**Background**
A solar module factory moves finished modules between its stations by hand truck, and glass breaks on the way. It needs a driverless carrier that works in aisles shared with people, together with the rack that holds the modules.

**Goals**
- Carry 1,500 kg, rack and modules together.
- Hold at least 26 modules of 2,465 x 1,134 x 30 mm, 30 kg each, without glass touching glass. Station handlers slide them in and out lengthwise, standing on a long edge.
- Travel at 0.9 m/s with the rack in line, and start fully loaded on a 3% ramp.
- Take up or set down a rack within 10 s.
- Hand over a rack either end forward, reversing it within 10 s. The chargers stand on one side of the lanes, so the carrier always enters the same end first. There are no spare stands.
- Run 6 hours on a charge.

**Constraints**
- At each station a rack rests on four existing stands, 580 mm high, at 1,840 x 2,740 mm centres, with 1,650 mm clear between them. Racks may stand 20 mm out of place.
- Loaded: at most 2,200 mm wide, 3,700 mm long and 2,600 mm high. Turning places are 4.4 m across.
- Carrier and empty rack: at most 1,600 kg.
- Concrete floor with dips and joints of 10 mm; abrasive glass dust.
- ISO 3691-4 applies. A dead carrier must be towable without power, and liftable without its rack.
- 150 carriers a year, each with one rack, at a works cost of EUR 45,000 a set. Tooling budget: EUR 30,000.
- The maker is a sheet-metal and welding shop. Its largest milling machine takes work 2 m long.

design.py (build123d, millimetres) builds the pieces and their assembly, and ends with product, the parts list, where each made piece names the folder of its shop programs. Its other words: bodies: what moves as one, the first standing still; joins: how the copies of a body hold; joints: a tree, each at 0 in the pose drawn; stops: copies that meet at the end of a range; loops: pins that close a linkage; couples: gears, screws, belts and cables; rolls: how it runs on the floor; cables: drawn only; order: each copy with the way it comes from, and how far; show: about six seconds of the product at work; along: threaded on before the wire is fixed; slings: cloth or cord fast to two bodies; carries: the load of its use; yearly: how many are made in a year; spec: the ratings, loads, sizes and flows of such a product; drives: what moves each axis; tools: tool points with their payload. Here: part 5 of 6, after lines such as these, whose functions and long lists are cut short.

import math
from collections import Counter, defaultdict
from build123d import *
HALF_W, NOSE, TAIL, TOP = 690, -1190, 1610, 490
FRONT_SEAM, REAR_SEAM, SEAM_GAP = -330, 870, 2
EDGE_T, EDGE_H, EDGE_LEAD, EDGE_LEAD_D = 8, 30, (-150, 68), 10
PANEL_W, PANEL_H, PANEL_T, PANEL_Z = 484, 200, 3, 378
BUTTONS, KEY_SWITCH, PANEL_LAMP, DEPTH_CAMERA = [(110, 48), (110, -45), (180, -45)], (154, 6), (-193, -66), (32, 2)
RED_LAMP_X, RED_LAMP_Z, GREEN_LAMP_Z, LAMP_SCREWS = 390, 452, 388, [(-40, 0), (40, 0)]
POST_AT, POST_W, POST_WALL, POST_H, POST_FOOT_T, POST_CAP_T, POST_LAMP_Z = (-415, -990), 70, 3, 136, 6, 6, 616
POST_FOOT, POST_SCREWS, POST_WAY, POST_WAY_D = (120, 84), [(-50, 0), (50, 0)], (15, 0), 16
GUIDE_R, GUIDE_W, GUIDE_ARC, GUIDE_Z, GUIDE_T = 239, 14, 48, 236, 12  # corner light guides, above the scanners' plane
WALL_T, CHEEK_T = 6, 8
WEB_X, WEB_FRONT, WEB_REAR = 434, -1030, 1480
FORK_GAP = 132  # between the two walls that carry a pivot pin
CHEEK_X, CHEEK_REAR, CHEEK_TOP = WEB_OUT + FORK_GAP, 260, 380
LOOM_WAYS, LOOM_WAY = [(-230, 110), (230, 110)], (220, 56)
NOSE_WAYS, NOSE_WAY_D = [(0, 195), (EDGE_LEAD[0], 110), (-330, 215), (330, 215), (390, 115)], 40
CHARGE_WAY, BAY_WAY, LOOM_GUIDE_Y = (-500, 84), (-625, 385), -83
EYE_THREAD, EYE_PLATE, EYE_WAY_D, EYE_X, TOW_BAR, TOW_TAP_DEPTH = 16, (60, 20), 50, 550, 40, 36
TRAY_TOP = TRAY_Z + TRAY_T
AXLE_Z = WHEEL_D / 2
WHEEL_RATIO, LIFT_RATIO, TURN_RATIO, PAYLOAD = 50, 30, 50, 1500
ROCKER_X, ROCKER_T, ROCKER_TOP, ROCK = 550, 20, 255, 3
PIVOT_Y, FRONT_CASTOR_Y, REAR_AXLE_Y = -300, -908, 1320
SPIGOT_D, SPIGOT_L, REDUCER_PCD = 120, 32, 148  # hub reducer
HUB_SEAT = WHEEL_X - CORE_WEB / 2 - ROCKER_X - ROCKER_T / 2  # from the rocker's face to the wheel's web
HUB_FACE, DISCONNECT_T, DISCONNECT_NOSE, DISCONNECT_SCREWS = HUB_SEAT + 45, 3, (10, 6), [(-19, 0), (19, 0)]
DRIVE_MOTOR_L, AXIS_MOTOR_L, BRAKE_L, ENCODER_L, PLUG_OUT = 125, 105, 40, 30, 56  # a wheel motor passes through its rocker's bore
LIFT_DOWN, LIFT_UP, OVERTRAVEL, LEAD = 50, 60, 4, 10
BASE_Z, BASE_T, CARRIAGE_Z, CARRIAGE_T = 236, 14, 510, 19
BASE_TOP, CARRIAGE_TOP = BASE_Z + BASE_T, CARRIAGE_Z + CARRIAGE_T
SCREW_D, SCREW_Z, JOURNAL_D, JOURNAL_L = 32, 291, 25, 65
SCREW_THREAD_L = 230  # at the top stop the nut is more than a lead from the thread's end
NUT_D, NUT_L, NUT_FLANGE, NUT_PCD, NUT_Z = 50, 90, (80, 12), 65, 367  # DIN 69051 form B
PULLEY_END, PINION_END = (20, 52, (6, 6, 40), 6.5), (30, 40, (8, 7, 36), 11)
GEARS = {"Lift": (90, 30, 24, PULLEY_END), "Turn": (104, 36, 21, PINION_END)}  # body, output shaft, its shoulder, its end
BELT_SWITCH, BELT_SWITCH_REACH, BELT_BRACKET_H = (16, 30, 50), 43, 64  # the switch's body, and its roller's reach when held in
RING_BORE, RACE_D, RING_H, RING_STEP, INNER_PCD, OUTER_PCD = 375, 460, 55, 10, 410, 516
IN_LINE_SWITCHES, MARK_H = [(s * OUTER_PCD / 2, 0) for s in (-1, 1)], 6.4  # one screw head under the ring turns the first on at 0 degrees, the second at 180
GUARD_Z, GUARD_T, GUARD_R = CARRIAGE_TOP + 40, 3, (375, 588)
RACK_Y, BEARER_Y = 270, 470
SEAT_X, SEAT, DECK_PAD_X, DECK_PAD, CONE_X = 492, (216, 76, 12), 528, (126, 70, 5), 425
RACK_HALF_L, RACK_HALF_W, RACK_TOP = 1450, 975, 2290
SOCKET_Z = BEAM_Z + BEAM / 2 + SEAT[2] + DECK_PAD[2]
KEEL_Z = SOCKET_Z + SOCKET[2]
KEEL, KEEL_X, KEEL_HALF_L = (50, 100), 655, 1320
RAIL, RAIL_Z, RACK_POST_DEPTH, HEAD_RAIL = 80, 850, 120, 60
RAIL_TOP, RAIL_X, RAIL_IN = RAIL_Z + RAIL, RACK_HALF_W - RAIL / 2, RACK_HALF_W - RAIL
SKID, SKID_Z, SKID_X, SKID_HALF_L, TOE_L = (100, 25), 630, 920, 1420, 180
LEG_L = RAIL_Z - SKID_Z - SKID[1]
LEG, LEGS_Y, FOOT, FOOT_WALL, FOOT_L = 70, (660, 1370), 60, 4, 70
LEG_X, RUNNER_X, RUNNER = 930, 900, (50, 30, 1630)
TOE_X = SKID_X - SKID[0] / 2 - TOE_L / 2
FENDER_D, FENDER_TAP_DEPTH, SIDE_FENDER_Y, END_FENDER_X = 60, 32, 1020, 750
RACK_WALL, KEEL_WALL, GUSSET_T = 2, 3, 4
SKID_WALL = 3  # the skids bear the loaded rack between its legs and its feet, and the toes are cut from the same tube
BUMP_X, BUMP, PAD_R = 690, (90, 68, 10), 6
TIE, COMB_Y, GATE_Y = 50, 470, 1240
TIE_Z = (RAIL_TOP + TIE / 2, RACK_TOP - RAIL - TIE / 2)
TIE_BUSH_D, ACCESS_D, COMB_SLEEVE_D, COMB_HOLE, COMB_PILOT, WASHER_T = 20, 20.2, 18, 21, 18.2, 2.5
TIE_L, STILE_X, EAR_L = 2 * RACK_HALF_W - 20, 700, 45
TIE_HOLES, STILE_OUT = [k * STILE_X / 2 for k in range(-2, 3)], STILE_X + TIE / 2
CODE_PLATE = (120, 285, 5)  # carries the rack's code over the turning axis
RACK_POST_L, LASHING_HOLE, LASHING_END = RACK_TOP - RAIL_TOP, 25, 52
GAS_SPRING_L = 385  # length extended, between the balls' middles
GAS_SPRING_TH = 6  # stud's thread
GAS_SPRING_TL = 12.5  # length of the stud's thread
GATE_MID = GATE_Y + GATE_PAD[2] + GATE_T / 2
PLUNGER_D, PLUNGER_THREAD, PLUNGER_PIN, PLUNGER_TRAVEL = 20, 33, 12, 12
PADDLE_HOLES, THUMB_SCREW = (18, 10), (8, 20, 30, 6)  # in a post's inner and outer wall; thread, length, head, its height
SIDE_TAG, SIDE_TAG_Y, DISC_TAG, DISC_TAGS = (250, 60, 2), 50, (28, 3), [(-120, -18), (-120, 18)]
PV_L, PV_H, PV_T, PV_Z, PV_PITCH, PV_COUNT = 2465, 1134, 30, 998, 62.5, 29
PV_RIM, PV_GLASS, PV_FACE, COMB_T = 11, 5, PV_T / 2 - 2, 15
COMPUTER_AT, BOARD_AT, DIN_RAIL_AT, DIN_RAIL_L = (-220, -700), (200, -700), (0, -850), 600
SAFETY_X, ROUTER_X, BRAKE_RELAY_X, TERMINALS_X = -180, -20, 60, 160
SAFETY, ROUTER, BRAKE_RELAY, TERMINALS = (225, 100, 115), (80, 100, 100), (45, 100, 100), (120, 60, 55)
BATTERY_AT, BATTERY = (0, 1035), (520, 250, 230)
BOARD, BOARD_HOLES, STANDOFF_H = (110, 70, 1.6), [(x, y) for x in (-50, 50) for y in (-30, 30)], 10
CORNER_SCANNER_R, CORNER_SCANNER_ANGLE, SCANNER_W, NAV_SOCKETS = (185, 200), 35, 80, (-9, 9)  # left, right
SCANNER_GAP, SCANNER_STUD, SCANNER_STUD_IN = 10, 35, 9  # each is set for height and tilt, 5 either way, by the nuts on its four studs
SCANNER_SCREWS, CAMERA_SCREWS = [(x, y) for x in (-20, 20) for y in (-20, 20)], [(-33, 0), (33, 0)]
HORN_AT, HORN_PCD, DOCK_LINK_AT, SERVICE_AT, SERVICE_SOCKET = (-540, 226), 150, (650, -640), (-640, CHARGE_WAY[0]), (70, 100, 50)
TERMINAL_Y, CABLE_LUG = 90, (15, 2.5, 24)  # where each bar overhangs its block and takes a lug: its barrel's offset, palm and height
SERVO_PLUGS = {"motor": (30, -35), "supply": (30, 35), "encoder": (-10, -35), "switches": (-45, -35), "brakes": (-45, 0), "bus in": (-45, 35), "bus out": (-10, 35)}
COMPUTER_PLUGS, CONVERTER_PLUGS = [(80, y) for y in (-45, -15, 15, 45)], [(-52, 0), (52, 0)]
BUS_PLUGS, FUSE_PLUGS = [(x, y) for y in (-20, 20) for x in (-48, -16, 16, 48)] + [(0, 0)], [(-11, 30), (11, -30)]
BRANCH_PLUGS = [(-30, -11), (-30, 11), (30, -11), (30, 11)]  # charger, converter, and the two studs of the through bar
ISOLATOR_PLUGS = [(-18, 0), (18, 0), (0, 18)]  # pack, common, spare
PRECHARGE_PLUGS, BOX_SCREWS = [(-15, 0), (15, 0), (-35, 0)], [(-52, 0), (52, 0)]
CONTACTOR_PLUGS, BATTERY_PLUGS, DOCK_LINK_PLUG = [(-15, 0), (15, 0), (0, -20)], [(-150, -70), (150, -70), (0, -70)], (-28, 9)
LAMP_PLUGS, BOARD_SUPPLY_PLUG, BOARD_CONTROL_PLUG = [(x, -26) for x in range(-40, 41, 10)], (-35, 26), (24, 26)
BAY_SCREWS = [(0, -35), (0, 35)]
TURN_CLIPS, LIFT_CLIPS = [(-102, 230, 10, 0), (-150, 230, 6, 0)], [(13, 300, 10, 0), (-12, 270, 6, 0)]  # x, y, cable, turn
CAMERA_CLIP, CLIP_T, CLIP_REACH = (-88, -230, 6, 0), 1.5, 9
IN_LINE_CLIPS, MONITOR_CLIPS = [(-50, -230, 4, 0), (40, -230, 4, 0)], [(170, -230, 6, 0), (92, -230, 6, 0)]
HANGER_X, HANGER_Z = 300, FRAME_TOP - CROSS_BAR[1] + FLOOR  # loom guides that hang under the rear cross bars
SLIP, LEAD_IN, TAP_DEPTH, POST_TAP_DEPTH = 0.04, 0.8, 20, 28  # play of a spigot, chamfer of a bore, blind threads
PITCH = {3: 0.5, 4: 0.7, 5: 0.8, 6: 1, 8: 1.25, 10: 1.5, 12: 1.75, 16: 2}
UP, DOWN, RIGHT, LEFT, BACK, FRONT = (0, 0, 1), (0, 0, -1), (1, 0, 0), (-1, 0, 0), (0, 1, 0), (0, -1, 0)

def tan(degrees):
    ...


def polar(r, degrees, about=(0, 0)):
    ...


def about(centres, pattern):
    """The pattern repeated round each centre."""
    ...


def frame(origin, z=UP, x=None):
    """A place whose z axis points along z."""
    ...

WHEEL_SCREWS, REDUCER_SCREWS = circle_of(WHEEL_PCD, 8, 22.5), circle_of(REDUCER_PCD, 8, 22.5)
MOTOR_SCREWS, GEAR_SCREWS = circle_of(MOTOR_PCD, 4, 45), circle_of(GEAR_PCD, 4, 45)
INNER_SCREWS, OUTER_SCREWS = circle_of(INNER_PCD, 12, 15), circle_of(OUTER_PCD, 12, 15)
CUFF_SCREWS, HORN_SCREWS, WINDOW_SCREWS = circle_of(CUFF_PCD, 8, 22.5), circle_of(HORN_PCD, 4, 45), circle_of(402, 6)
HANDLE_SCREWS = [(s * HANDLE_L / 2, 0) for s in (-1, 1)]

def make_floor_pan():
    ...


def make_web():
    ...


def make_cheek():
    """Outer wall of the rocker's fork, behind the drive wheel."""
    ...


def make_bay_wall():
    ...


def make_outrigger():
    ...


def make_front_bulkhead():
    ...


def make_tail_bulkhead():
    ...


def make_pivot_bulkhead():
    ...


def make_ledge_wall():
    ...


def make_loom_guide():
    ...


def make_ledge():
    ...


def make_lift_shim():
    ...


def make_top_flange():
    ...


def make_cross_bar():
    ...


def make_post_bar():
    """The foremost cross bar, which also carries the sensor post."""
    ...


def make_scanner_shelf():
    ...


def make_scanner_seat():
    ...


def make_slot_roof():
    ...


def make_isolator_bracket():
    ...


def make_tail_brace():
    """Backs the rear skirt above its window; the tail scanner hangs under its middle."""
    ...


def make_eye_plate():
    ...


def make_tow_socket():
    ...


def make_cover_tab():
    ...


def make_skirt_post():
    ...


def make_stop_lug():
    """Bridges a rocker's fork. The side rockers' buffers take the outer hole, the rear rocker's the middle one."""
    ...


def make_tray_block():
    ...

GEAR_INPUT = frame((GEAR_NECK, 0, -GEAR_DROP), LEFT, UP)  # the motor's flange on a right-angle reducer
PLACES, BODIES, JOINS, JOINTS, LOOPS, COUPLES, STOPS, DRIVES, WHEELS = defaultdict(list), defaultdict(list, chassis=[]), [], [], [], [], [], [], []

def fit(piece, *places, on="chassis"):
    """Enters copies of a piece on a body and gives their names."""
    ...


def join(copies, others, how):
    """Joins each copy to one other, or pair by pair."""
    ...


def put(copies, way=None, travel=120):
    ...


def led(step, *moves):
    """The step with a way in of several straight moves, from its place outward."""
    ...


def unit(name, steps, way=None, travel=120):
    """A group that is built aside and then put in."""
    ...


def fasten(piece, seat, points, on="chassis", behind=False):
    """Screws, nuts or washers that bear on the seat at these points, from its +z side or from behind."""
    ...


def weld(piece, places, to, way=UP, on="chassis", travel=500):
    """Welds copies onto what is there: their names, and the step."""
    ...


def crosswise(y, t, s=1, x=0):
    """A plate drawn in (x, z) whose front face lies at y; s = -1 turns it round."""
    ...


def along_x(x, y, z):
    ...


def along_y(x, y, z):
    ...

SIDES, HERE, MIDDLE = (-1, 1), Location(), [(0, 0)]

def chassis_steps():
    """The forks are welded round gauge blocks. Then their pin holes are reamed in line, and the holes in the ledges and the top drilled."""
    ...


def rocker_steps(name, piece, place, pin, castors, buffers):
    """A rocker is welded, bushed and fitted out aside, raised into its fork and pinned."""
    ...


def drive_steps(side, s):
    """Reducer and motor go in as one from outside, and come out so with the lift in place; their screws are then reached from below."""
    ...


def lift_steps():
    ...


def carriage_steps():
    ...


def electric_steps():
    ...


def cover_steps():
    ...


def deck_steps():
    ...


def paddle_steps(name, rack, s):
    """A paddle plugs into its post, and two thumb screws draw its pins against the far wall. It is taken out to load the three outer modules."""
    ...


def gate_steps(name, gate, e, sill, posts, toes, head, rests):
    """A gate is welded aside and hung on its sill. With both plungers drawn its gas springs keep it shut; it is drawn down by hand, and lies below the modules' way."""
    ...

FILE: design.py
def rack_steps():
    # The rack rides as part of the turntable. In use it is left on stands 580 high when the deck sinks
    on, rack, keel_z, skid_top = "turntable", Pos(0, RACK_Y), KEEL_Z + KEEL[1] / 2, SKID_Z + SKID[1]
    bearers = fit("Rack bearer", *(rack * along_x(0, e * BEARER_Y, keel_z) for e in SIDES), on=on)
    steps, quarters = [put(bearers[:1])], [(s, e) for e in SIDES for s in SIDES]

    def add_on(piece, places, to, way=UP, also=()):
        copies, step = weld(piece, [rack * at for at in places], to, way, on, 300)
        steps.append(step)
        return join(copies, list(also), "weld")

    keels = add_on("Rack keel", [along_y(s * KEEL_X, 0, keel_z) for s in SIDES], bearers[:1], also=bearers[1:])
    steps.append(put(bearers[1:], UP))
    sockets = [add_on("Slotted socket" if (s, e) == (-1, 1) else "Rack socket", [Pos(s * CONE_X, e * BEARER_Y, SOCKET_Z) * Rot(0, 0, 90 - 90 * s)], [bearers[e > 0]], DOWN)[0]
               for s, e in quarters]
    add_on("Rack keel end", [along_x(0, e * (KEEL_HALF_L - KEEL[0] / 2), keel_z) for e in SIDES], keels[:1], also=keels[1:])
    ties_y = (-GATE_Y + TIE / 2, -COMB_Y, COMB_Y, GATE_Y - TIE / 2)
    hangers = add_on("Rack hanger", [Pos(s * KEEL_X, y, (RAIL_TOP + KEEL_Z + KEEL[1]) / 2) for y in ties_y for s in SIDES], keels)
    ties = [add_on("Rack tie", [along_x(0, y, TIE_Z[0])], [hangers[2 * k]], also=[hangers[2 * k + 1]])[0] for k, y in enumerate(ties_y)]
    add_on("Code plate", [Pos(0, (CODE_PLATE[1] - TIE) / 2 - COMB_Y, RAIL_TOP - CODE_PLATE[2])], ties[1:2], BACK)
    rails = add_on("Rack side rail", [along_y(s * RAIL_X, 0, RAIL_Z + RAIL / 2) for s in SIDES], ties[:1], DOWN)
    for tie in ties[1:]:
        join(rails, [tie], "weld")
    ends = add_on("Rack end rail", [along_x(0, e * (RACK_HALF_L - RAIL / 2), RAIL_Z + RAIL / 2) for e in SIDES], rails[:1], also=rails[1:])
    legs = add_on("Rack leg", [Pos(s * LEG_X, e * y, skid_top + LEG_L / 2) for y in LEGS_Y for s, e in quarters], rails, DOWN)
    skids = add_on("Rack skid", [along_y(s * SKID_X, 0, SKID_Z + SKID[1] / 2) for s in SIDES], legs[:2], DOWN)
    join(legs[2:], skids, "weld")
    for k, s in enumerate(SIDES):
        add_on("Rack gusset", [frame((s * (LEG_X + 20) - w * GUSSET_T / 2, e * LEGS_Y[0] + w * LEG / 2, skid_top), (w, 0, 0), (0, w, 0)) for w in SIDES for e in SIDES],
               [skids[k]], (s, 0, 0), legs[k:4:2])
        add_on("Rack gusset", [frame((s * (LEG_X + 20) + e * GUSSET_T / 2, e * (LEGS_Y[1] - LEG / 2), skid_top), (-e, 0, 0), (0, -e, 0)) for e in SIDES],
               [skids[k]], (s, 0, 0), legs[k + 4::2])
    toes = add_on("Rack toe", [frame((s * TOE_X, e * LEGS_Y[1], SKID_Z + SKID[1] / 2), (s, 0, 0), (0, s, 0)) for s, e in quarters], skids, DOWN)
    add_on("Rack foot", [Pos(s * SKID_X, e * LEGS_Y[1], SKID_Z - FOOT_L / 2) for s, e in quarters], skids, DOWN)
    add_on("Rack runner", [along_y(RUNNER_X, 0, SKID_Z - RUNNER[1] / 2)], skids[1:], DOWN)
    posts = [add_on("Rack post" if s == e else "Mirrored rack post", [Pos(s * RAIL_X, e * (RACK_HALF_L - RACK_POST_DEPTH / 2), (RACK_TOP + RAIL_TOP) / 2) * Rot(0, 0, 90 + 90 * e)],
                    [rails[s > 0]])[0] for s, e in quarters]
    tops = add_on("Rack top rail", [along_y(s * RAIL_X, 0, RACK_TOP - RAIL / 2) for s in SIDES], posts[:2], also=posts[2:])
    add_on("Rack head rail", [along_x(0, e * (RACK_HALF_L - HEAD_RAIL / 2 - 5), RACK_TOP - HEAD_RAIL / 2) for e in SIDES], posts[::2], also=posts[1::2])
    ties = ties + add_on("Rack tie", [along_x(0, y, TIE_Z[1]) for y in ties_y], tops[:1], DOWN, tops[1:])
    faces = (BACK, FRONT, BACK, FRONT)  # the side of each tie that carries its comb
    bushes = [fit("Tie bush", *(rack * frame((x, y, z), way) for x in TIE_HOLES), on=on) for z in TIE_Z for y, way in zip(ties_y, faces)]
    for tie, row, way in zip(ties, bushes, 2 * faces):
        steps.append(led(put(join(row, [tie], "weld")), Vector(way) * (TIE + 5), (0, 0, RACK_POST_L)))
    pads, gates = [], []
    for k, (e, name) in enumerate(zip(SIDES, ("front gate", "rear gate"))):
        bumpers = fit("Rack bump pad", *(rack * frame((s * BUMP_X, e * RACK_HALF_L, RAIL_Z + RAIL / 2), (0, e, 0)) for s in SIDES), on=on)
        rests = fit("Rack bump pad", *(rack * Pos(s * STILE_X, e * (RACK_HALF_L - RAIL / 2), RAIL_TOP) for s in SIDES), on=on)
        pads += [put(join(bumpers, [ends[k]], "glue"), (0, e, 0)), put(join(rests, [ends[k]], "glue"), UP)]
        welds, hanging = gate_steps(name, rack * Rot(0, 0, 90 + 90 * e) * Pos(0, -GATE_MID), e, ties[3 * k], posts[2 * k:2 * k + 2], toes[2 * k:2 * k + 2], bushes[4 + 3 * k][-k], rests)
        steps += welds
        gates += hanging
    sides, fronts = [(s * SKID_X, e * SIDE_FENDER_Y) for s, e in quarters], [(s * END_FENDER_X, e * LEGS_Y[1]) for s, e in quarters]
    steps += [put(fit("Rack fender", *(rack * Pos(*p, skid_top) for p in points), on=on), way, 100) for points, way in ((sides, RIGHT), (fronts, FRONT))]
    steps += [{**fasten("Cap screw M10x25", rack * Pos(0, 0, skid_top - SKID_WALL), sides + fronts, on, True), "travel": 60}, *pads]
    for y, way in zip(ties_y, faces):
        combs = [rack * frame((0, y + way[1] * TIE / 2, z), way, (-way[1] * w, 0, 0)) for z, w in zip(TIE_Z, (1, -1))]
        steps.append(put(fit("Comb", *combs, on=on), way))
        for comb in combs:
            bolts = [(x, 0) for x in TIE_HOLES]  # they clamp the steel sleeves; the middle one places the comb, which is free to grow
            steps += [fasten(piece, comb * Pos(0, 0, z), bolts, on) for piece, z in (("Comb sleeve", 0), ("Large washer", COMB_T), ("Cap screw M10x30", COMB_T + WASHER_T))]
    slots = [rack * Pos((k - (PV_COUNT - 1) / 2) * PV_PITCH, 0, PV_Z + PV_H / 2) for k in range(PV_COUNT)]
    modules = fit("Module frame", *slots, on=on)
    for k in (1, 3, 5, 7):
        join(modules, [f"Comb-{k}"], "rests")
    steps += [put(modules + fit("Module laminate", *slots, on=on), BACK, 2 * RACK_HALF_L), *gates, *paddle_steps("left paddle", rack, -1), *paddle_steps("right paddle", rack, 1)]
    flank = rack * along_x(RACK_HALF_W, 0, RAIL_Z + RAIL / 2)
    steps.append(put(join(fit("Side tag", flank * Pos(SIDE_TAG_Y, 0), on=on) + fit("Disc tag", *(flank * Pos(*p) for p in DISC_TAGS), on=on), rails[1:], "glue"), RIGHT))
    join(sockets, [f"Deck pad-{k}" for k in (1, 2, 3, 4)], "rests")
    return unit("rack", steps, UP, 300)


ORDER = [*chassis_steps(), *drive_steps("left", -1), *drive_steps("right", 1),
         *rocker_steps("rear rocker", "Rear rocker", crosswise(REAR_AXLE_Y - ROCKER_T / 2, ROCKER_T), frame((0, REAR_AXLE_Y + FORK_GAP / 2 + CHEEK_T, AXLE_Z), BACK, LEFT),
                       [("rear left", -ROCKER_X, REAR_AXLE_Y), ("rear right", ROCKER_X, REAR_AXLE_Y)], (5, 6)),
         *electric_steps(), *lift_steps(), *carriage_steps(), *cover_steps(), *deck_steps(), *rack_steps()]


# ================================================================ wiring
BEND, RISER_Y = 4, 445  # bend radius in diameters; where the looms climb in front of and behind the lift
PLUS, MINUS, MOTOR, FEEDBACK, SIGNAL, SAFE, DATA = "red rubber", "black rubber", "orange rubber", "green rubber", "grey rubber", "yellow rubber", "blue rubber"


def cable(d, finish, fixed, on=None, moving=()):
    """A cable along its corners on the chassis. One that starts on a moving body hangs free between the two lists."""
    through = []
    for body, points in ((on, moving), ("chassis", fixed)):
        points = [Vector(p) for p in points]
        ways = [(b - a).normalized() for a, b in zip(points, points[1:])]
        for corner, came, goes in zip(points, ways[:1] + ways, ways + ways[-1:]):
            back = BEND * d * tan(came.get_angle(goes) / 2)
            for p, way in [(corner - came * back, came), (corner + goes * back, goes)] if back > 1 else [(corner, goes)]:
                if not through or math.dist(tuple(p), through[-1][1]) > 1:
                    through.append([body, [round(v, 2) for v in p], [round(v, 4) for v in way]])
    return {"d": d, "finish": finish, "through": through}


def bridge(a, b, z):
    """Up from a, across at height z and down to b; square with the chassis where there is room."""
    y = (a[1] + b[1]) / 2
    jog = [(a[0], y, z), (b[0], y, z)] if abs(a[0] - b[0]) > 85 and abs(a[1] - b[1]) > 165 else []
    return [a, (*a[:2], z), *jog, (*b[:2], z), b]


def into(plug, *points):
    """On from the last point at its height, and down into the plug."""
    return [*points[:-1], *bridge(points[-1], plug, points[-1][2])[1:]]


def lane(x, z):
    """The front and the rear end of a run under the lift, through both oval grommets."""
    return (x, -RISER_Y, z), (x, RISER_Y, z)


def under_lift(front_plug, front_z, x, z, *rear):
    """From a plug at the front along a lane, and up to the first of the rear points."""
    a, b = lane(x, z)
    return bridge(front_plug, a, front_z) + into(b, *rear[::-1])[::-1]


def on_piece(piece, k, *point):
    return tuple((PLACES[piece][k] * Pos(*point)).position)


def lead(piece, k, point, way, length=45):
    """A socket on a copy, and the first corner of its cable."""
    return [on_piece(piece, k, *(Vector(point) + Vector(way) * far)) for far in (0, length)]


def rise(plug, z):
    return (*plug[:2], z), plug


def rail_ways(x, size, side, pitch=10):
    """The ways in the front or rear row of a unit on the rail, from the left."""
    return [(x + u, DIN_RAIL_AT[1] + side * (size[1] / 2 - 10), TRAY_TOP + size[2]) for u in range(10 - size[0] // 2, size[0] // 2 - 5, pitch)]


def drive_plug(k, name):
    return on_piece("Servo drive", k, *SERVO_PLUGS[name], 52)


def clipped(z, d):
    """The height of a cable in its clip on a face at z."""
    return z + d / 2 + 2 * CLIP_T


def motor_leads(kind, k, length):
    """The sockets for phases and brake, and for the encoder, each with its first corner."""
    return [lead(f"{kind} motor stator", k, (0, PLUG_OUT, z), BACK, f) for z, f in zip((14 - length, -length - BRAKE_L - 14), (45, 28))]


def monitor_lead(kind, k, length, far=45):
    """The encoder's socket for the safety controller, and its first corner."""
    return lead(f"{kind} motor encoder", k, (0, -PLUG_OUT, -length - BRAKE_L - 14), FRONT, far)


SAFETY_IN, SAFETY_OUT = (rail_ways(SAFETY_X, SAFETY, s) for s in SIDES)
PORTS_FRONT, PORTS_REAR = (rail_ways(ROUTER_X, ROUTER, s, 15) for s in SIDES)
RELAY_FRONT, RELAY_REAR = (rail_ways(BRAKE_RELAY_X, BRAKE_RELAY, s) for s in SIDES)
FUSED_FRONT, FUSED_REAR = (rail_ways(TERMINALS_X, TERMINALS, s) for s in SIDES)
COMPUTER = [on_piece("Computer", 0, *p, 70) for p in COMPUTER_PLUGS]
CONVERTER_OUT, CONVERTER_MINUS, CONVERTER_PLUS = (on_piece("Converter", 0, *p, 52) for p in CONVERTER_PLUGS[:1] + about(CONVERTER_PLUGS[1:], [(0, -15), (0, 15)]))
BRANCH, PRECHARGE = [on_piece("Branch fuses", 0, *p, 46) for p in BRANCH_PLUGS], [on_piece("Precharge relay", 0, *p, 46) for p in PRECHARGE_PLUGS]
BUS = [on_piece("Bus block", 0, *p, 52) for p in BUS_PLUGS]
FUSE, SPARE_FUSE = ([on_piece("Fuse", k, *p, 46) for p in FUSE_PLUGS] for k in range(2))
CONTACTORS = [[on_piece("Contactor", k, *p, 70) for p in CONTACTOR_PLUGS] for k in range(3)]
PACK = [on_piece("Battery", 0, *p, BATTERY[2] + 22) for p in BATTERY_PLUGS]
*LAMP_WAYS, BOARD_SUPPLY, BOARD_CONTROL = (on_piece("Lamp board", 0, *p, BOARD[2]) for p in [*LAMP_PLUGS, BOARD_SUPPLY_PLUG, BOARD_CONTROL_PLUG])

def power_cables():
    isolator = [lead("Isolator", 0, (*p, -46), DOWN, far) for p, far in zip(ISOLATOR_PLUGS, (240, 200, 215))]
    cables = [cable(10, PLUS, bridge(PACK[1], FUSE[0], 365)), cable(10, PLUS, into(FUSE[1], *isolator[0])), cable(10, PLUS, into(SPARE_FUSE[0], *isolator[2])),
              cable(10, PLUS, into(BRANCH[3], *isolator[1], (400, 930, 240))), cable(10, PLUS, bridge(BRANCH[2], CONTACTORS[0][1], 190)),
              cable(10, PLUS, bridge(CONTACTORS[0][0], CONTACTORS[1][1], 190)), cable(10, PLUS, bridge(CONTACTORS[1][0], BUS[6], 275)),
              cable(10, MINUS, bridge(PACK[0], BUS[5], 365)), *(cable(10, MINUS, bridge(BUS[k], drive_plug(k, "supply"), 175)) for k in range(4)),
              *(cable(3, PLUS, [on_piece("Contactor", 1, CONTACTOR_PLUGS[k][0], 7, 64), *rise(PRECHARGE[k], TRAY_TOP + 64)]) for k in range(2)),
              cable(4, PLUS, bridge(BRANCH[1], CONVERTER_PLUS, 160)), cable(4, MINUS, bridge(BUS[4], CONVERTER_MINUS, 150)),
              cable(7, MINUS, under_lift(FUSED_REAR[1], 162, 200, 94, *rise(CONVERTER_OUT, 268))), cable(8, PLUS, bridge(BRANCH[0], CONTACTORS[2][1], 210))]
    for k, (finish, end, x) in enumerate(((MINUS, BUS[7], 180), (PLUS, CONTACTORS[2][0], 160))):
        y, z = CHARGE_WAY[0], CHARGE_WAY[1] + 12 * k - 6
        barrel = lead("Cable lug", k, (CABLE_LUG[0], 0, CABLE_LUG[2]), UP, 15)
        cables.append(cable(8, finish, [*barrel, (CHEEK_X + 15, y, z), (WEB_X - 30, y, z), (x, y, z + 22), *bridge(lane(x, z + 22)[1], end, 225 - 12 * k)]))
    for k, (finish, end) in enumerate(((MINUS, BUS[8]), (PLUS, SPARE_FUSE[1]))):
        x, y, z = 12 * k - 322, CHARGE_WAY[0] + 6 - 12 * k, CHARGE_WAY[1]
        cables.append(cable(10, finish, [(SERVICE_AT[0] + SERVICE_SOCKET[0] / 2, y, z), (15 - WEB_X, y, z), (x, y, 118), *bridge(lane(x, 118)[1], end, 310 - 18 * k)]))
    return cables


def motor_cables():
    cables = []
    for k, (side, s, drive) in enumerate((("left", -1, 0), ("right", 1, 3))):  # tied along the motor, they pass inside the guide posts and under the belts
        x, u, inside = s * 245, s * 225, s * 290
        phases, encoder = motor_leads("Wheel", k, DRIVE_MOTOR_L)
        monitor = monitor_lead("Wheel", k, DRIVE_MOTOR_L)
        for d, finish, start, drop, rest in (
                (10, MOTOR, phases, 35, [(x, 280, 105), *bridge(lane(x, 105)[1], drive_plug(drive, "motor"), 195)]),
                (6, FEEDBACK, encoder, 30, [(u, 260, 105), *bridge(lane(u, 105)[1], drive_plug(drive, "encoder"), 165)]),
                (6, SAFE, monitor, 30, [(u, -280, 105), *bridge(lane(u, 105)[0], SAFETY_OUT[6 + 14 * k], 265)])):
            cables.append(cable(d, finish, rest, f"{side} rocker", [*start, (inside, start[1][1], AXLE_Z - drop)]))
    for (socket, _), (x, _, d, _), name, finish in zip(motor_leads("Axis", 0, AXIS_MOTOR_L), LIFT_CLIPS, ("motor", "encoder"), (MOTOR, FEEDBACK)):
        z = clipped(BASE_TOP, d)
        cables.append(cable(d, finish, into(drive_plug(2, name), socket, (x, *socket[1:]), (x, socket[1], z), (x, 400, z))))
    starts = [[socket, (clip[0], *socket[1:])] for (socket, _), clip in zip(motor_leads("Turn", 0, DRIVE_MOTOR_L), TURN_CLIPS)]
    for start, (x, _, d, _), name, finish in zip(starts, TURN_CLIPS, ("motor", "encoder"), (MOTOR, FEEDBACK)):
        z = clipped(BASE_TOP, d)
        cables.append(cable(d, finish, into(drive_plug(1, name), (x, 120, 210), (x, 120, z), (x, 400, z)), "carriage", [*start, (x, start[-1][1], 260)]))
    (x, u), z = (clip[0] for clip in MONITOR_CLIPS), clipped(BASE_TOP, 6)
    lift, turn = monitor_lead("Axis", 0, AXIS_MOTOR_L, 30), monitor_lead("Turn", 0, DRIVE_MOTOR_L, u - PLUG_OUT)
    cables += [cable(6, SAFE, into(SAFETY_IN[20], *lift, (*lift[1][:2], z), (x, -100, z), (x, -RISER_Y, z))),
               cable(6, SAFE, into(SAFETY_OUT[5], (u, -170, 220), (u, -170, z), (u, -RISER_Y + 30, z)), "carriage", [*turn, (*turn[1][:2], 260)])]
    return cables


def control_cables():
    x, z = CAMERA_CLIP[0], clipped(BASE_TOP, CAMERA_CLIP[2])
    coils = [PRECHARGE[2], *(CONTACTORS[n][2] for n in (1, 0, 2))]
    cables = [cable(6, MINUS, bridge(FUSED_REAR[2], COMPUTER[0], 184)), cable(5, MINUS, bridge(FUSED_FRONT[0], SAFETY_IN[17], 235)),
              cable(5, MINUS, bridge(FUSED_REAR[0], PORTS_REAR[4], 200)), cable(4, MINUS, bridge(FUSED_REAR[6], BOARD_SUPPLY, 152)),
              cable(6, DATA, bridge(COMPUTER[1], PORTS_REAR[0], 205)), cable(5, SIGNAL, bridge(COMPUTER[2], BOARD_CONTROL, 170)),
              cable(6, DATA, under_lift(COMPUTER[3], 175, -140, 110, *rise(drive_plug(0, "bus in"), 215))),
              *(cable(6, DATA, bridge(drive_plug(k, "bus out"), drive_plug(k + 1, "bus in"), 195)) for k in range(3)),
              cable(6, DATA, bridge(drive_plug(3, "bus out"), PACK[2], 350)),
              cable(5, SAFE, under_lift(SAFETY_OUT[8], 220, -200, 122, *rise(drive_plug(0, "switches"), 230))),
              *(cable(4, SAFE, under_lift(SAFETY_OUT[9 + k], 220, 10 * k - 185, 122, *rise(coil, 250 - 5 * k))) for k, coil in enumerate(coils)),
              cable(5, MINUS, under_lift(FUSED_REAR[3], 182, 145, 100, *rise(drive_plug(3, "switches"), 150))), cable(6, DATA, bridge(SAFETY_IN[19], PORTS_FRONT[0], 220)),
              *(cable(4, SAFE, under_lift(SAFETY_OUT[17 + k], 228 - 6 * k, 134 + 8 * k, 112 + 10 * k, *rise(drive_plug(1 + k, "switches"), 185))) for k in range(2)),
              cable(4, SAFE, bridge(SAFETY_OUT[16], RELAY_FRONT[0], 232)), cable(5, MINUS, bridge(FUSED_FRONT[1], RELAY_FRONT[2], 205)),
              cable(5, MINUS, under_lift(RELAY_REAR[1], 212, 212, 120, *rise(drive_plug(3, "brakes"), 180))),
              cable(6, DATA, [*lead("Floor camera", 0, (0, -33, 22), FRONT), (-160, -130, 100), *bridge(lane(-160, 100)[0], PORTS_REAR[1], 240)]),
              cable(6, DATA, into(PORTS_REAR[2], (x, -140, 220), (x, -140, z), (x, -RISER_Y, z)), "carriage",
                    [*lead("Rack camera", 0, (0, -33, 22), FRONT, 57), (x, 90, CARRIAGE_TOP + 22), (x, 90, 260)])]
    for k in range(2):  # the lift's end switches
        start = lead("Proximity switch", k, (0, 0, -58), DOWN, 22 + 10 * k)
        cables.append(cable(4, SAFE, into(SAFETY_OUT[13 + k], *start)))
    for k, plug in enumerate((SAFETY_IN[15], SAFETY_IN[18])):  # the belts' switches
        start, side = lead("Belt switch", k, (0, BELT_SWITCH[1] / 2, 8 - BELT_SWITCH[2]), BACK, 42 - 12 * k), 324 - 12 * k
        cables.append(cable(4, SAFE, [*start, (*start[1][:2], 110), (side, start[1][1], 110), *bridge(lane(side, 110)[0], plug, 320 + 10 * k)]))
    for k, ((x, _, d, _), y, way) in enumerate(zip(IN_LINE_CLIPS, (60, -18), (15, 7))):
        start, z = lead("Proximity switch", 2 + k, (0, 0, -58), DOWN), clipped(BASE_TOP, d)
        cables.append(cable(d, SAFE, into(SAFETY_OUT[way], (x, -140, 220), (x, -140, z), (x, 20 * k - RISER_Y - 60, z)), "carriage", [*start, (x, y, start[1][2]), (x, y, 260)]))
    return cables


def bay_cables():
    """Each climbs in its bay, or drops from the antenna, and passes the bay wall's upper grommet at one corner of a square."""
    (front, low), (rear, high) = ((BAY_WAY[0] + u, BAY_WAY[1] + u) for u in (-6, 6))
    horn, antenna = on_piece("Horn", 0, 0, 64, 40), on_piece("Antenna", 0, 0, 0, -14)
    sockets = [on_piece("Safety scanner body", k, SCANNER_W / 2 + 8, 0, 30) for k in (3, 4)]
    starts = [(5, MINUS, [on_piece("Dock link", 0, *DOCK_LINK_PLUG, 86)], front, low, PORTS_REAR[3]),
              (5, MINUS, [horn, (*horn[:2], low)], rear, low, LAMP_WAYS[8]), (5, MINUS, [antenna, (*antenna[:2], high)], rear, high, PORTS_FRONT[2]),
              *((6, MINUS, [p, (p[0], p[1] + 24, p[2]), (math.copysign(HALF_W - 48, p[0]), front, p[2])], front, high, plug) for p, plug in zip(sockets, (SAFETY_OUT[4], SAFETY_OUT[19])))]
    return [cable(d, finish, into(plug, *start, (start[-1][0], y, z), (math.copysign(WEB_X - 40 - 2 * (y - front), start[0][0]), y, z)))
            for d, finish, start, y, z, plug in starts]


def tail_cables():
    """They lie side by side in the hangers under the cross bars, clear of the battery's way out."""
    z, up_y = HANGER_Z - LOOM_WAYS[0][1] - LOOM_WAY[1] / 2 + 6, WEB_REAR + 20

    def hung(d, finish, plug, front_z, x, floor_z, start):
        u = start[-1][0]
        return cable(d, finish, under_lift(plug, front_z, x, floor_z, (x, RISER_Y + 100, z), (u, REAR_SEAM - 35, z), *start[::-1]))

    left, right = (on_piece("Stop contacts", k, -5, 0, -47) for k in (2, 3))
    lanes = [left[0] + 10 * k for k in range(4)]
    edge, scanner = [(EDGE_LEAD[0], y, EDGE_LEAD[1]) for y in (TAIL, TAIL - 40)], lead("Safety scanner body", 0, (48, 0, 30), RIGHT)
    starts = [[left, (*left[:2], z)], [right, (*right[:2], z), (lanes[1], right[1], z)],
              *([*low, (u, up_y, low[0][2]), (u, up_y, z)] for low, u in zip((edge, scanner), lanes[2:]))]
    return ([hung(5, SAFE, SAFETY_OUT[k], 220, 10 * k - 288, 93, start) for k, start in enumerate(starts)]
            + [hung(4, SIGNAL, LAMP_WAYS[4 + k], 290, x, 100, [*lead("Green lamp", 2 + k, (0, 0, -10), DOWN, 15), (s * 345, up_y + 45, z)])
               for k, (s, x) in enumerate(zip(SIDES, (-298, 300)))])


def nose_cables():
    """They come through the front bulkhead's window and grommets."""
    ahead, behind, cables = WEB_FRONT - 40, WEB_FRONT + 45, []

    def add_lead(d, finish, start, plug, x=None, z=None, climb=None):
        x, z = start[-1][0] if x is None else x, start[-1][2] if z is None else z
        points = [*start, (x, ahead, z), (x, behind, z), *[(x, behind, climb)] * bool(climb)]
        cables.append(cable(d, finish, into(plug, *points)))

    for y, finish, plug, climb in zip(NAV_SOCKETS, (DATA, MINUS), (PORTS_FRONT[3], SAFETY_IN[14]), (250, 260)):
        add_lead(6, finish, lead("Navigation scanner body", 0, (48, y, 30), RIGHT)[:1], plug, climb=climb)
    add_lead(6, MINUS, lead("Safety scanner body", 1, (48, 0, 30), RIGHT, 25), SAFETY_IN[16], *NOSE_WAYS[4], 242)
    add_lead(6, MINUS, lead("Safety scanner body", 2, (48, 0, 30), RIGHT, 25), SAFETY_IN[3], NOSE_WAYS[2][0] + 10, NOSE_WAYS[2][1], 280)
    add_lead(6, DATA, lead("Depth camera", 0, (0, 0, -14), DOWN), PORTS_FRONT[4])
    add_lead(4, SAFE, [(EDGE_LEAD[0], y, EDGE_LEAD[1]) for y in (NOSE, NOSE + 50)], SAFETY_IN[5], *NOSE_WAYS[1], 220)
    add_lead(4, SIGNAL, lead("Pilot lamp", 0, (0, 0, -18), DOWN), SAFETY_IN[4])
    add_lead(5, SIGNAL, lead("Mode switch", 0, (0, 0, -45), DOWN, 20), SAFETY_IN[7], z=392)
    for k, way in enumerate((6, 9, 10)):
        add_lead(4, SIGNAL, lead("Push button", k, (0, 0, -32), DOWN, 20), SAFETY_IN[way], z=PANEL_Z + BUTTONS[k][1] - 6 * k)
    for k, s in enumerate(SIDES):
        tape = polar(GUIDE_R - GUIDE_W / 2 - 2.5, -s * (GUIDE_ARC / 2 - 3))
        add_lead(3, MINUS, lead("LED tape", k, (*tape, GUIDE_T / 2), LEFT, 25), LAMP_WAYS[k], NOSE_WAYS[2 + k][0], NOSE_WAYS[2][1] + 9, 265 + 6 * k)
        add_lead(4, SIGNAL, lead("Green lamp", k, (0, 0, -10), DOWN, 25), LAMP_WAYS[2 + k], s * 370, 350 + 6 * k)
        add_lead(4, SIGNAL, lead("Red lamp", k, (0, 0, -10), DOWN, 25), LAMP_WAYS[6 + k], s * 300, 425 + 6 * k)
        add_lead(5, SAFE, lead("Stop contacts", k, (-5 * s, 0, -47), DOWN), SAFETY_IN[2 + 6 * k], s * 340, 400 - 30 * k)
    for k, start in enumerate((lead("Rack sensor", 0, (0, 0, -40), DOWN, 20), lead("Pilot lamp", 1, (0, -6, -14), FRONT, 20))):
        x, y = POST_AT[0] + POST_WAY[0], POST_AT[1] + 3 - 6 * k
        cables.append(cable(4, SIGNAL, into(SAFETY_IN[k], *start, (x, y, TOP + 30), (x, y, 320 + 8 * k))))
    return cables


# Rails
#   51.2 V, 150 A: battery, main fuse, isolator, the branch block's through bar, two contactors in series, bus block (40 A to each drive); 25 mm2.
#     The precharge relay bridges the second contactor through 22 ohm for a second. The bus block's minus goes back to the battery.
#   51.2 V, 60 A: charging bars, third contactor, 80 A branch fuse; 16 mm2. The bars are dead until the dock link answers.
#   51.2 V, 150 A: service socket in the left bay, its own fuse, the isolator's second input; 25 mm2. The isolator stands at pack, off or spare and breaks
#     before it makes: the robot's pack never reaches the socket or a spare on it, and at off only its own lead to fuse and isolator is live.
#   24 V, 15 A: the converter hangs on the 15 A branch fuse, ahead of the contactors, so the controls start with the isolator and outlast a stop.
#     Its fused terminals feed computer, safety controller, router, lamp board, the drives' logic and, through the brake relay, the brakes: about 9 A in all.
# Drivers and inputs
#   Wheel motors and turn motor (21 A, 60 A peak): servo drives 1, 4 and 2. Lift motor (16 A, 45 A peak): drive 3. Each has an orange
#   cable of 3 x 4 mm2 with a pair from the drive's brake output, a green one to its encoder, and a yellow one that takes the encoder's safe channel
#   to the safety controller. This picks the scanners' fields by speed, direction and the deck's angle: full speed only with the 0 degree switch on,
#   or with the 180 degree switch on and the fields 540 further ahead;
#   else 0.3 m/s, with fields round the rack's whole sweep (radius 1980). The docking field is allowed under 0.05 m/s, from which an edge stops it in 4 mm.
#   The blue bus cable links computer, drives and battery. Between the drives it also carries the safe-torque-off pair, which the safety
#   controller gives drive 1, and the logic's and the brakes' 24 V, which drive 4 gets.
#   Four stop buttons, two contact edges and six safety scanners go to the safety controller. A scanner starts a watched ramp of 1 m/s2, and 0.7 rad/s2 in a turn;
#   a button, an edge or a missed ramp drops both contactors and the brake relay, so that all brakes close whatever the drives do.
#   The four inductive switches (bottom, top, 0 and 180 degrees) go to the safety controller. Each is on only where it sees its target, so a broken lead gives no permit,
#   and any mismatch with the axis's encoder is a stop. With a rack the deck turns only with the top switch on, and sinks only with the 0 or the 180 degree switch on.
#   The encoder ends the stroke; the controller's own wires to the limit inputs of drives 2 and 3 stop them in 0.3 mm.
#   The two belt switches, held closed by the taut belts, go to the safety controller too. If either opens, the lift halts and its brake closes.
#   Push buttons, mode switch, pilot lamps, rack sensor, precharge and charging coils are on its standard ways.
#   Router: antenna, computer and safety controller, the nose scanner's range data, and three cameras and the dock link, which it also feeds.
#   Lamp board: corner lights, green and red lamps, horn. There is no fan.
CABLES = [*power_cables(), *motor_cables(), *control_cables(), *bay_cables(), *tail_cables(), *nose_cables()]


# ================================================================ list of pieces
def made(material, finish, *names, **more):
    return {name: {"folder": name.lower().replace(" ", "_"), "material": material, "finish": finish, **more} for name in names}


def bought(name, material, finish, grams, *threads, **more):
    return {"bought": name, "material": material, "finish": finish, "grams": grams, **({"threads": sum(threads, [])} if threads else {}), **more}


def tapped(d, points, z0, z1, pitch=None, seat=HERE, male=False):
    return [{"male": male, "d": d, "pitch": pitch or PITCH[d], "from": list((seat * Pos(*p, z0)).position), "to": list((seat * Pos(*p, z1)).position)} for p in points]


def stud(d, z0, z1, pitch=None, x=0):
    return tapped(d, [(x, 0)], z0, z1, pitch, male=True)


def servo(kind, name, grams):
    return {f"{kind} stator": bought(name, "steel", "black paint", grams), f"{kind} rotor": bought(name, "steel", "bright steel", 0.36 * grams),
            f"{kind} brake": bought(name, "steel", "dark grey paint", 800), f"{kind} encoder": bought(name, "aluminium", "black plastic", 180)}


def angle_reducer(kind, rating, case_grams, output_grams):
    name, (_, _, shoulder, end) = f"right-angle planetary reducer {rating}", GEARS[kind]
    tip = shoulder + end[1] - 1
    return {f"{kind} reducer case": bought(name, "steel", "aluminium", case_grams, tapped(8, GEAR_SCREWS, 0, -14), tapped(6, MOTOR_SCREWS, 0, 16, seat=GEAR_INPUT)),
            f"{kind} reducer input": bought(name, "steel", "bright steel", 320),
            f"{kind} reducer output": bought(name, "steel", "bright steel", output_grams, tapped(6, MIDDLE, tip, tip - 16))}


S235, S355, ALU_SHEET = "mild steel S235", "structural steel S355", "aluminium 5052-H32"
BLACK, WHITE, CHARCOAL, RACK_WHITE = "#17181b paint", "#eef0f4 paint", "#24262b paint", "#dfe1ec paint"
HUB_REDUCER = f"planetary wheel hub reducer {WHEEL_RATIO}:1, 400 N m, 800 N m in an emergency stop, 12 kN wheel load, with taper bearings, lip seal and towing disconnect"
WHEEL_SERVO, TURN_SERVO = (f"servo motor 48 V 1000 W, 3.2 N m, 3000 rpm, IP65, with 24 V spring brake {hold} N m and two-channel absolute safety encoder (PL d)" for hold in (4, 6))
TYRE = "press-on tyre 340 x 90 for a 290 rim, cast polyurethane 93 Shore A on a steel band, 1500 kg"
BALL_SCREW = f"ball screw and nut 32 x 10, thread {SCREW_THREAD_L} long, 47.1 kN, end machined by its maker"
BEARING = "angular contact ball bearing 7205 B 2RS, 25 x 52 x 15"
SLEWING_RING = "four-point ball slewing ring bearing 375 x 568 x 55, sealed, outer gear module 4, 140 teeth, drilled to order"
CASTOR = "heavy twin-wheel swivel castor, top plate 135 x 110, two wheels 100 x 35 of polyurethane on cast iron, trail 60, 600 kg"
ROLLER = "belt tension roller 62 x 46 on ball bearings, M12 stud"
PLUNGER = "index plunger M20x1.5, pin 12, travel 12, with rest position"
GAS_SPRING = "gas spring 8/18, stroke 150, length 385, 600 N, ball sockets"
STOP_BUTTON = "mushroom emergency stop switch for a 22 mm hole, turn to release, two opening contacts 24 V 3 A"
NAV_SCANNER, SAFETY_SCANNER = "safety laser scanner 24 V 4 W, 275 degrees, protective field 3 m, PL d, with range data on Ethernet", "safety laser scanner 24 V 4 W, 275 degrees, protective field 3 m, PL d"
DEPTH_CAM = "time-of-flight depth camera 24 V 8 W, Ethernet"
PV_MODULE = "framed solar module 600 W, 2465 x 1134 x 30"
STANDARDS = {"Cap": "ISO4762", "Button": "ISO7380", "Sunk": "ISO10642", "Hex": "ISO4017"}

PIECES = {
    **made(S235, BLACK, "Floor pan", "Tray block", "Web", "Ledge wall", "Ledge", "Loom guide", "Pivot bulkhead", "Stop lug", "Front bulkhead", "Tail bulkhead", "Outrigger", "Cheek",
           "Bay wall", "Skirt post", "Cover tab", "Scanner shelf", "Scanner seat", "Slot roof", "Top flange", "Cross bar", "Isolator bracket", "Tail brace", "Castor pad",
           "Post bar", "Eye plate", "Tow socket", "Module stop", "Scanner bracket", "Scanner guard", "Deck disc", "Deck beam", "Deck tie", "Deck arm", "Deck end plate", "Seat plate"),
    **made(S355, BLACK, "Side rocker", "Rear rocker", "Pivot boss", "Lift base", "Carriage"),
    **made(S235, "zinc steel", "Keeper", "Switch bracket", "Belt bracket", "Lift vane", "Tension block"),
    **made(S355, "zinc steel", "Stop washer"),
    **made(S235, "#85868c paint", "Sensor post", "Post foot", "Post cap"),
    **made("steel C45", "blackened steel", "Bearing housing", "Locating cone"),
    **made("hardened shaft steel", "ground steel", "Pivot pin", "Guide post"),
    **made("alloy steel 42CrMo4", "blackened steel", "Pinion"),
    **made("aluminium 6061-T6", "aluminium", "Nut carrier", "Guide housing"),
    **made("cast iron", CHARCOAL, "Wheel core"),
    **made("ABS", "#eef0f4 plastic", "Front hood", "Rear hood"),
    **made("steel DC01", WHITE, "Left side cover", "Right side cover"),
    **made("steel DC01", CHARCOAL, "Front skirt", "Rear skirt", "Belly hatch"),
    **made(S235, CHARCOAL, "Skirt lug"),
    **made(ALU_SHEET, WHITE, "Top cover", "Power lid", "Control lid", "Arch trim", "Side tag"),
    **made(ALU_SHEET, "#2b58a6 paint", "Rack tag"),
    **made(ALU_SHEET, BLACK, "Front panel", "Isolator plate", "Guard ring", "Clamp ring"),
    **made(ALU_SHEET, "aluminium", "Control tray", "Power tray", "Lid frame"),
    **made("acetal (POM)", "white plastic", "Stop guard"),
    **made("phenolic laminate", "black plastic", "Contact block"),
    **made("copper", "copper", "Contact bar"),
    **made("acrylic", "clear", "Deck window"),
    **made("acrylic", "white plastic", "Light guide"),
    **made("rubber NBR", "black rubber", "Deck pad"),
    **made("FR4", "green plastic", "Lamp board"),
    **made(S235, RACK_WHITE, "Rack bearer", "Rack keel", "Rack keel end", "Rack hanger", "Rack tie", "Tie bush", "Code plate", "Rack side rail", "Rack end rail", "Rack leg", "Rack skid", "Rack gusset",
           "Rack toe", "Rack post", "Rack top rail", "Rack head rail", "Paddle", "Paddle pin", "Gate stile", "Gate rail", "Gate bar", "Gate rod", "Gate ear",
           "Rack socket", "Slotted socket", "Hinge lug", "Catch lug", "Strut lug", "Strut boss", "Mirrored rack post", "Tag holder"),
    **made(S235, "#e0a030 paint", "Rack foot"),
    **made(S235, CHARCOAL, "Rack runner", "Catch tube"),
    **made("acetal (POM)", "black plastic", "Rack fender"),
    **made("rubber NBR", "black rubber", "Rack bump pad", "Gate pad"),
    **made("PP", "light grey plastic", "Comb"),
    "Hinge pin": bought("shoulder screw 12 x 25, M10, ISO 7379, 12.9", "steel", "blackened steel", 47, stud(10, 0, -16)),
    "Plunger body": bought(PLUNGER, "steel", "zinc steel", 61, stud(PLUNGER_D, -1, -PLUNGER_THREAD, 1.5)), "Plunger pin": bought(PLUNGER, "steel", "black plastic", 61),
    "Gas spring tube": bought(GAS_SPRING, S235, "black paint", 126), "Gas spring rod": bought(GAS_SPRING, "steel C35", "chrome", 88),
    "Gas spring tube stud": bought(GAS_SPRING, "zinc steel", "zinc steel", 9.2, stud(GAS_SPRING_TH, 0, -GAS_SPRING_TL)),
    "Gas spring rod stud": bought(GAS_SPRING, "zinc steel", "zinc steel", 9.2, stud(GAS_SPRING_TH, 0, -GAS_SPRING_TL, x=GAS_SPRING_L)),
    "Thumb screw": bought("knurled thumb screw M8 x 20, low, head 30 x 6", "steel", "#c03040 paint", 40, stud(8, 0, -THUMB_SCREW[1])),
    "Disc tag": bought("self-adhesive passive RFID disc tag for metal, 28 x 3", "ABS", "black plastic", 3),
    "Module frame": bought(PV_MODULE, "aluminium", "#74777f paint", 3000, prop=True),
    "Module laminate": bought(PV_MODULE, "glass", "#10254d paint", 27000, prop=True),
    **servo("Wheel motor", WHEEL_SERVO, 2700), **servo("Turn motor", TURN_SERVO, 2700),
    **servo("Axis motor", "servo motor 48 V 750 W, 2.4 N m, 3000 rpm, IP65, with 24 V spring brake 2.5 N m and two-channel absolute safety encoder (PL d)", 2200),
    "Tread": bought(TYRE, "polyurethane rubber", "#38353b rubber", 2200), "Tyre band": bought(TYRE, "steel", "blackened steel", 3300),
    "Hub reducer case": bought(HUB_REDUCER, "steel", "blackened steel", 9500, tapped(10, REDUCER_SCREWS, 0, 24), tapped(6, MOTOR_SCREWS, -SPIGOT_L, 16 - SPIGOT_L)),
    "Hub reducer hub": bought(HUB_REDUCER, "steel", "#3c3e46 paint", 9000, tapped(10, WHEEL_SCREWS, HUB_SEAT, HUB_SEAT - 24), tapped(5, DISCONNECT_SCREWS, HUB_FACE, HUB_FACE - 10)),
    "Disconnect cap": bought(HUB_REDUCER, "steel", "#3c3e46 paint", 30),
    "Hub reducer input": bought(HUB_REDUCER, "steel", "bright steel", 680),
    **angle_reducer("Lift", f"90 mm, {LIFT_RATIO}:1, 120 N m", 4400, 1600),
    **angle_reducer("Turn", f"110 mm, {TURN_RATIO}:1, 200 N m, 400 N m in an emergency stop", 6800, 2000),
    "Ball screw": bought(BALL_SCREW, "bearing steel", "bright steel", 1720, stud(SCREW_D, 0, SCREW_THREAD_L, LEAD), stud(JOURNAL_D, -JOURNAL_L, 20 - JOURNAL_L, 1.5),
                         tapped(6, MIDDLE, 1 - JOURNAL_L - PULLEY_END[1], 17 - JOURNAL_L - PULLEY_END[1])),
    "Ball nut": bought(BALL_SCREW, "bearing steel", "grey steel", 935, tapped(SCREW_D, MIDDLE, -NUT_FLANGE[1], NUT_L - NUT_FLANGE[1], LEAD)),
    "Bearing inner": bought(BEARING, "bearing steel", "ground steel", 65), "Bearing outer": bought(BEARING, "bearing steel", "ground steel", 65),
    "Lift shim": bought("pack of slotted machinery shims 50 x 50, slot 13, leaves of 0.05 to 2", "stainless steel 304", "bright steel", 49),
    "Lock nut": bought("self-locking slotted round nut M25x1.5, 38 x 7", "steel", "blackened steel", 28, tapped(JOURNAL_D, MIDDLE, 0, 7, 1.5)),
    "Key": bought("parallel key DIN 6885 A 6 x 6 x 40", "steel", "bright steel", 11),
    "Pinion key": bought("parallel key DIN 6885 A 8 x 7 x 36", "steel", "bright steel", 15),
    "Pinion washer": bought("shaft end washer 6.4 x 40 x 3", "steel", "zinc steel", 29),
    "End washer": bought("shaft end washer 6.4 x 30 x 3", "steel", "zinc steel", 16),
    "Pulley": bought("timing pulley HTD 8M, 32 teeth, 44 wide, bore 20, keyway", "steel", "blackened steel", 1650),
    "Belt": bought("timing belt round-tooth 8 mm, 20 wide, endless, 2800 long, 350 teeth, aramid cord, 1650 N working pull", "rubber", "black rubber", 270, flexible=True),
    "Roller stud": bought(ROLLER, "steel", "zinc steel", 220, stud(12, 8, BASE_T + 18)), "Roller": bought(ROLLER, "steel", "zinc steel", 660),
    "Ring inner": bought(SLEWING_RING, "bearing steel", "blackened steel", 19000),
    "Ring outer": bought(SLEWING_RING, "bearing steel", "blackened steel", 26000, tapped(10, OUTER_SCREWS, RING_H, RING_H - 25), tapped(10, IN_LINE_SWITCHES[:1], RING_STEP, RING_STEP + TAP_DEPTH)),
    "Pivot bush": bought("flanged bush of cast bronze with graphite plugs 30 x 38 x 40, flange 46 x 4, 50 MPa", "bronze", "bronze", 150),
    "Guide bush": bought("flanged sintered bush 40 x 46 x 40, flange 52 x 3", "sintered bronze", "bronze", 120),
    "Castor plate": bought(CASTOR, "steel", "zinc steel", 1450), "Castor fork": bought(CASTOR, "steel", "zinc steel", 1700),
    "Castor wheel": bought(CASTOR, "polyurethane on cast iron", "#38353b rubber", 950),
    "Rocker buffer": bought("rubber stop buffer 30 x 20, one M8 stud", "rubber", "black rubber", 30, stud(8, 0, 14)),
    "Bellows": bought("round folding bellows 1170 x 1090, coated fabric, 25 to 145 high, hook-and-loop seam", "fabric", "black fabric", 3600, tapped(5, CUFF_SCREWS, GUARD_Z - TOP, GUARD_Z - TOP - 8)),
    "Deck handle": bought("tubular handle 28 x 250, tapped M8", "stainless steel", "stainless steel", 520, tapped(8, HANDLE_SCREWS, 0, 16)),
    "Battery": bought("LiFePO4 battery pack 51.2 V 100 Ah, 150 A, with protection (BMS) and thermistors", "steel", "#3b4a63 paint", 48000),
    "Servo drive": bought("servo drive 48 V, 30 A, 80 A peak, CANopen, safe torque off and brake output", "aluminium", "dark grey paint", 650),
    "Computer": bought("fanless navigation and motion computer 24 V 35 W, with inertial sensor", "aluminium", "black anodised", 1800),
    "Converter": bought("DC-DC converter 48 V to 24 V, 15 A", "aluminium", "aluminium", 750),
    "Bus block": bought("two-pole fused distribution block 58 V 200 A", "PA6", "black plastic", 520),
    "Contactor": bought("sealed DC contactor 200 A, 24 V coil with economiser, mirror contact", "PA6", "black plastic", 400),
    "Fuse": bought("covered fuse holder with 150 A 58 V fuse", "PA6", "red plastic", 190),
    "Branch fuses": bought("covered fuse block with a 200 A through bar, an 80 A and a 15 A fuse, 58 V", "PA6", "red plastic", 210),
    "Precharge relay": bought("precharge relay with a 22 ohm 50 W resistor and its fuse, 58 V, 24 V coil", "PA6", "black plastic", 180),
    "DIN rail": bought("mounting rail EN 60715 TH 35 x 7.5, 600 long", "steel", "zinc steel", 210),
    "Safety controller": bought("modular safety controller with speed and position monitors for four encoders, 24 V 10 W, PL e, clips on a 35 mm rail", "PA6", "yellow plastic", 1150),
    "Brake relay": bought("safety relay with two force-guided contacts 24 V 6 A, 24 V coil, clips on a 35 mm rail", "PA6", "yellow plastic", 250),
    "Antenna": bought("dome antenna 2.4 and 5 GHz, 60 x 40, M16x1 stud", "ABS", "#b4b8c4 plastic", 90, stud(16, 0, -14, 1)),
    "Service socket": bought("two-pole battery socket 58 V 160 A, touch-proof, with lid", "PA6", "grey plastic", 340, tapped(6, BAY_SCREWS, 0, 14)),
    "Cable lug": bought("tubular cable lug 16 mm2, M6, 90 degrees", "copper", "nickel", 12),
    "Spring washer": bought("conical spring washer DIN 6796, 6.4 x 14 x 1.5", "steel", "zinc steel", 1.5),
    "Large washer M6": bought("large washer ISO 7093, 6.4 x 18 x 1.6", "steel", "zinc steel", 3),
    "Router": bought("wireless router with eight-port switch 24 V 8 W, 24 V on its ports, clips on a 35 mm rail", "PA6", "grey plastic", 480),
    "Terminals": bought("fused 24 V distribution terminals, 16 ways, clip on a 35 mm rail", "PA6", "light grey plastic", 260),
    "Standoff": bought("hexagon standoff M3 x 10, male-female", "brass", "brass", 2, stud(3, 0, -6), tapped(3, MIDDLE, STANDOFF_H, 3)),
    "Loom grommet": bought("oval rubber grommet 220 x 56, 6 mm panel", "rubber", "black rubber", 22),
    **{f"Cable clip D{d}": bought(f"nylon P-clip cable clamp for a {d} mm cable, M5 hole", "PA6", "black plastic", 2) for d in (4, 6, 10)},
    "Flange screw M5x10": bought("flanged button head screw M5 x 10, flange 11.8", "steel", "zinc steel", 3, stud(5, 0, -10)),
    "Blanking screw M16x20": bought("flat head blanking screw M16 x 20, head 30 x 4, hexagon socket", "steel", "blackened steel", 48, stud(EYE_THREAD, 0, -20)),
    "Hole plug": bought("snap-in hole plug for a 50 mm hole, 3 mm panel", "LDPE", "#eef0f4 plastic", 4.5),
    "Post sleeve": bought("sleeved rubber grommet for a 16 mm hole, 6 mm panel, 19 long", "rubber", "black rubber", 2),
    "Grommet": bought("rubber grommet for a 40 mm hole, 6 mm panel", "rubber", "black rubber", 6),
    "Navigation scanner body": bought(NAV_SCANNER, "aluminium", "black paint", 620, tapped(5, SCANNER_SCREWS, 0, 10)),
    "Navigation scanner head": bought(NAV_SCANNER, "PC", "#30323a plastic", 70),
    "Safety scanner body": bought(SAFETY_SCANNER, "aluminium", "yellow paint", 600, tapped(5, SCANNER_SCREWS, 0, 10)),
    "Safety scanner head": bought(SAFETY_SCANNER, "PC", "black plastic", 70),
    "Rack camera": bought("upward code-reading camera 24 V 4 W", "aluminium", "blue paint", 170),
    "Floor camera": bought("downward code-reading camera 24 V 4 W", "aluminium", "blue paint", 170),
    "Depth camera": bought(DEPTH_CAM, "aluminium", "aluminium", 380, tapped(4, LAMP_SCREWS, 0, 10)), "Camera window": bought(DEPTH_CAM, "PC", "black plastic", 12),
    "Red lamp": bought("red LED marker lamp 24 V 2 W, 128 x 30", "PC", "#e01818 plastic", 40, tapped(4, LAMP_SCREWS, 0, 7)),
    "Green lamp": bought("green LED status lamp 24 V 3 W, 114 x 48", "PC", "#20d890 plastic", 55, tapped(4, LAMP_SCREWS, 0, 7)),
    "LED tape": bought("self-adhesive white LED tape 24 V 2 W, 8 x 185", "PC", "white plastic", 6),
    "Pilot lamp": bought("red LED pilot lamp 24 V, M12x1", "PC", "red plastic", 8, stud(12, 0, -18, 1)),
    "Push button": bought("panel push button 16 mm, momentary, lit 24 V, 3 A", "PA6", "#d8b830 plastic", 15, stud(16, 0, -32, 1)),
    "Mode switch": bought("mode selector switch 22 mm, three positions, 24 V", "PA6", "grey plastic", 45, stud(22, 0, -45, 1.5)),
    "Isolator": bought("battery isolator switch 58 V 200 A, changeover 1-0-2, break before make, 22 mm panel mount", "PA6", "black plastic", 260, stud(22, 0, 15, 1.5)),
    "Rack sensor": bought("ultrasonic sensor 24 V, M18x1", "PA6", "black plastic", 40, stud(18, 0, -40, 1)),
    "Proximity switch": bought("self-monitoring inductive safety switch 24 V, M12x1, flush, PL d, on when it sees steel within 3.2 mm, off from 6 mm", "brass", "nickel", 28, stud(12, 0, -50, 1)),
    "Belt switch": bought("position switch with roller plunger, M12x1 neck, body 50 x 30 x 16, IP67, 24 V, with cable", "PA6", "black plastic", 60, stud(12, 0, 28, 1)),
    "Stop body": bought(STOP_BUTTON, "PA6", "black plastic", 14, stud(22, -13, -0.5, 1.5)), "Stop head": bought(STOP_BUTTON, "PA6", "red plastic", 14),
    "Stop nut": bought(STOP_BUTTON, "PA6", "grey plastic", 4, tapped(22, MIDDLE, 0, 6, 1.5)), "Stop contacts": bought(STOP_BUTTON, "PA6", "grey plastic", 28),
    "Front contact edge": bought("self-adhesive safety contact edge 30 x 8, 2000 long", "rubber", "#2b2d33 rubber", 420),
    "Rear contact edge": bought("self-adhesive safety contact edge 30 x 8, 2700 long", "rubber", "#7a4038 rubber", 570),
    "Horn": bought("horn speaker with voice module 24 V 10 W", "ABS", "black plastic", 600),
    "Dock link": bought("infrared data link for the charger 24 V 3 W", "aluminium", "aluminium", 900, tapped(6, BAY_SCREWS, 0, 14)),
    "Switch nut": bought("thin nut M12x1, 17 x 4", "brass", "nickel", 4, tapped(12, MIDDLE, 0, 4, 1)),
    "Panel nut M16": bought("panel nut M16x1, 19 x 4", "brass", "nickel", 4, tapped(16, MIDDLE, 0, 4, 1)),
    "Panel nut M22": bought("panel nut M22x1.5, 27 x 6", "PA6", "black plastic", 3, tapped(22, MIDDLE, 0, 6, 1.5)),
    "Light spacer": bought("spacer sleeve 4.3 x 8 x 20", "aluminium", "black anodised", 2),
    "Comb sleeve": bought("spacer sleeve 10.5 x 18 x 15", "steel", "zinc steel", 20),
    "Large washer": bought("large washer ISO 7093, 10.5 x 30 x 2.5, 300 HV", "steel", "zinc steel", 12),
    "Guard spacer": bought("spacer sleeve 6.4 x 16 x 40", "aluminium", "aluminium", 18),
    "Scanner stud": {"bought": f"ROD M5x{SCANNER_STUD}"}, "Dowel": {"bought": "ISO2338 8x24"}, "Washer M12": {"bought": "ISO7089 M12"}, "Lock nut M5": {"bought": "ISO7040 M5"},
    **{f"Nut M{d}": {"bought": f"ISO4032 M{d}"} for d in (5, 6, 8, 12)},
    **{name: {"bought": f"{STANDARDS[name.split()[0]]} {name.split()[2]}"} for name in PLACES if name.split()[0] in STANDARDS},
}


def copies(piece, shape):
    return [place * shape for place in PLACES[piece]]


if __name__ == "__main__":
    assembly = Compound(children=[
        *copies("Floor pan", make_floor_pan()),  # Floor pan
        *copies("Tray block", make_tray_block()),  # Tray block
        *copies("Web", make_web()),  # Web
        *copies("Ledge wall", make_ledge_wall()),  # Ledge wall
        *copies("Ledge", make_ledge()),  # Ledge
        *copies("Lift shim", make_lift_shim()),  # Lift shim
        *copies("Loom guide", make_loom_guide()),  # Loom guide
        *copies("Pivot bulkhead", make_pivot_bulkhead()),  # Pivot bulkhead
        *copies("Stop lug", make_stop_lug()),  # Stop lug
        *copies("Front bulkhead", make_front_bulkhead()),  # Front bulkhead
        *copies("Tail bulkhead", make_tail_bulkhead()),  # Tail bulkhead
        *copies("Outrigger", make_outrigger()),  # Outrigger
        *copies("Cheek", make_cheek()),  # Cheek
        *copies("Bay wall", make_bay_wall()),  # Bay wall
        *copies("Skirt post", make_skirt_post()),  # Skirt post
        *copies("Isolator bracket", make_isolator_bracket()),  # Isolator bracket
        *copies("Cover tab", make_cover_tab()),  # Cover tab
        *copies("Tail brace", make_tail_brace()),  # Tail brace
        *copies("Scanner shelf", make_scanner_shelf()),  # Scanner shelf

        *copies("Scanner seat", make_scanner_seat()),  # Scanner seat
        *copies("Slot roof", make_slot_roof()),  # Slot roof
        *copies("Top flange", make_top_flange()),  # Top flange
        *copies("Cross bar", make_cross_bar()),  # Cross bar
        *copies("Post bar", make_post_bar()),  # Post bar
        *copies("Eye plate", make_eye_plate()),  # Eye plate
        *copies("Tow socket", make_tow_socket()),  # Tow socket
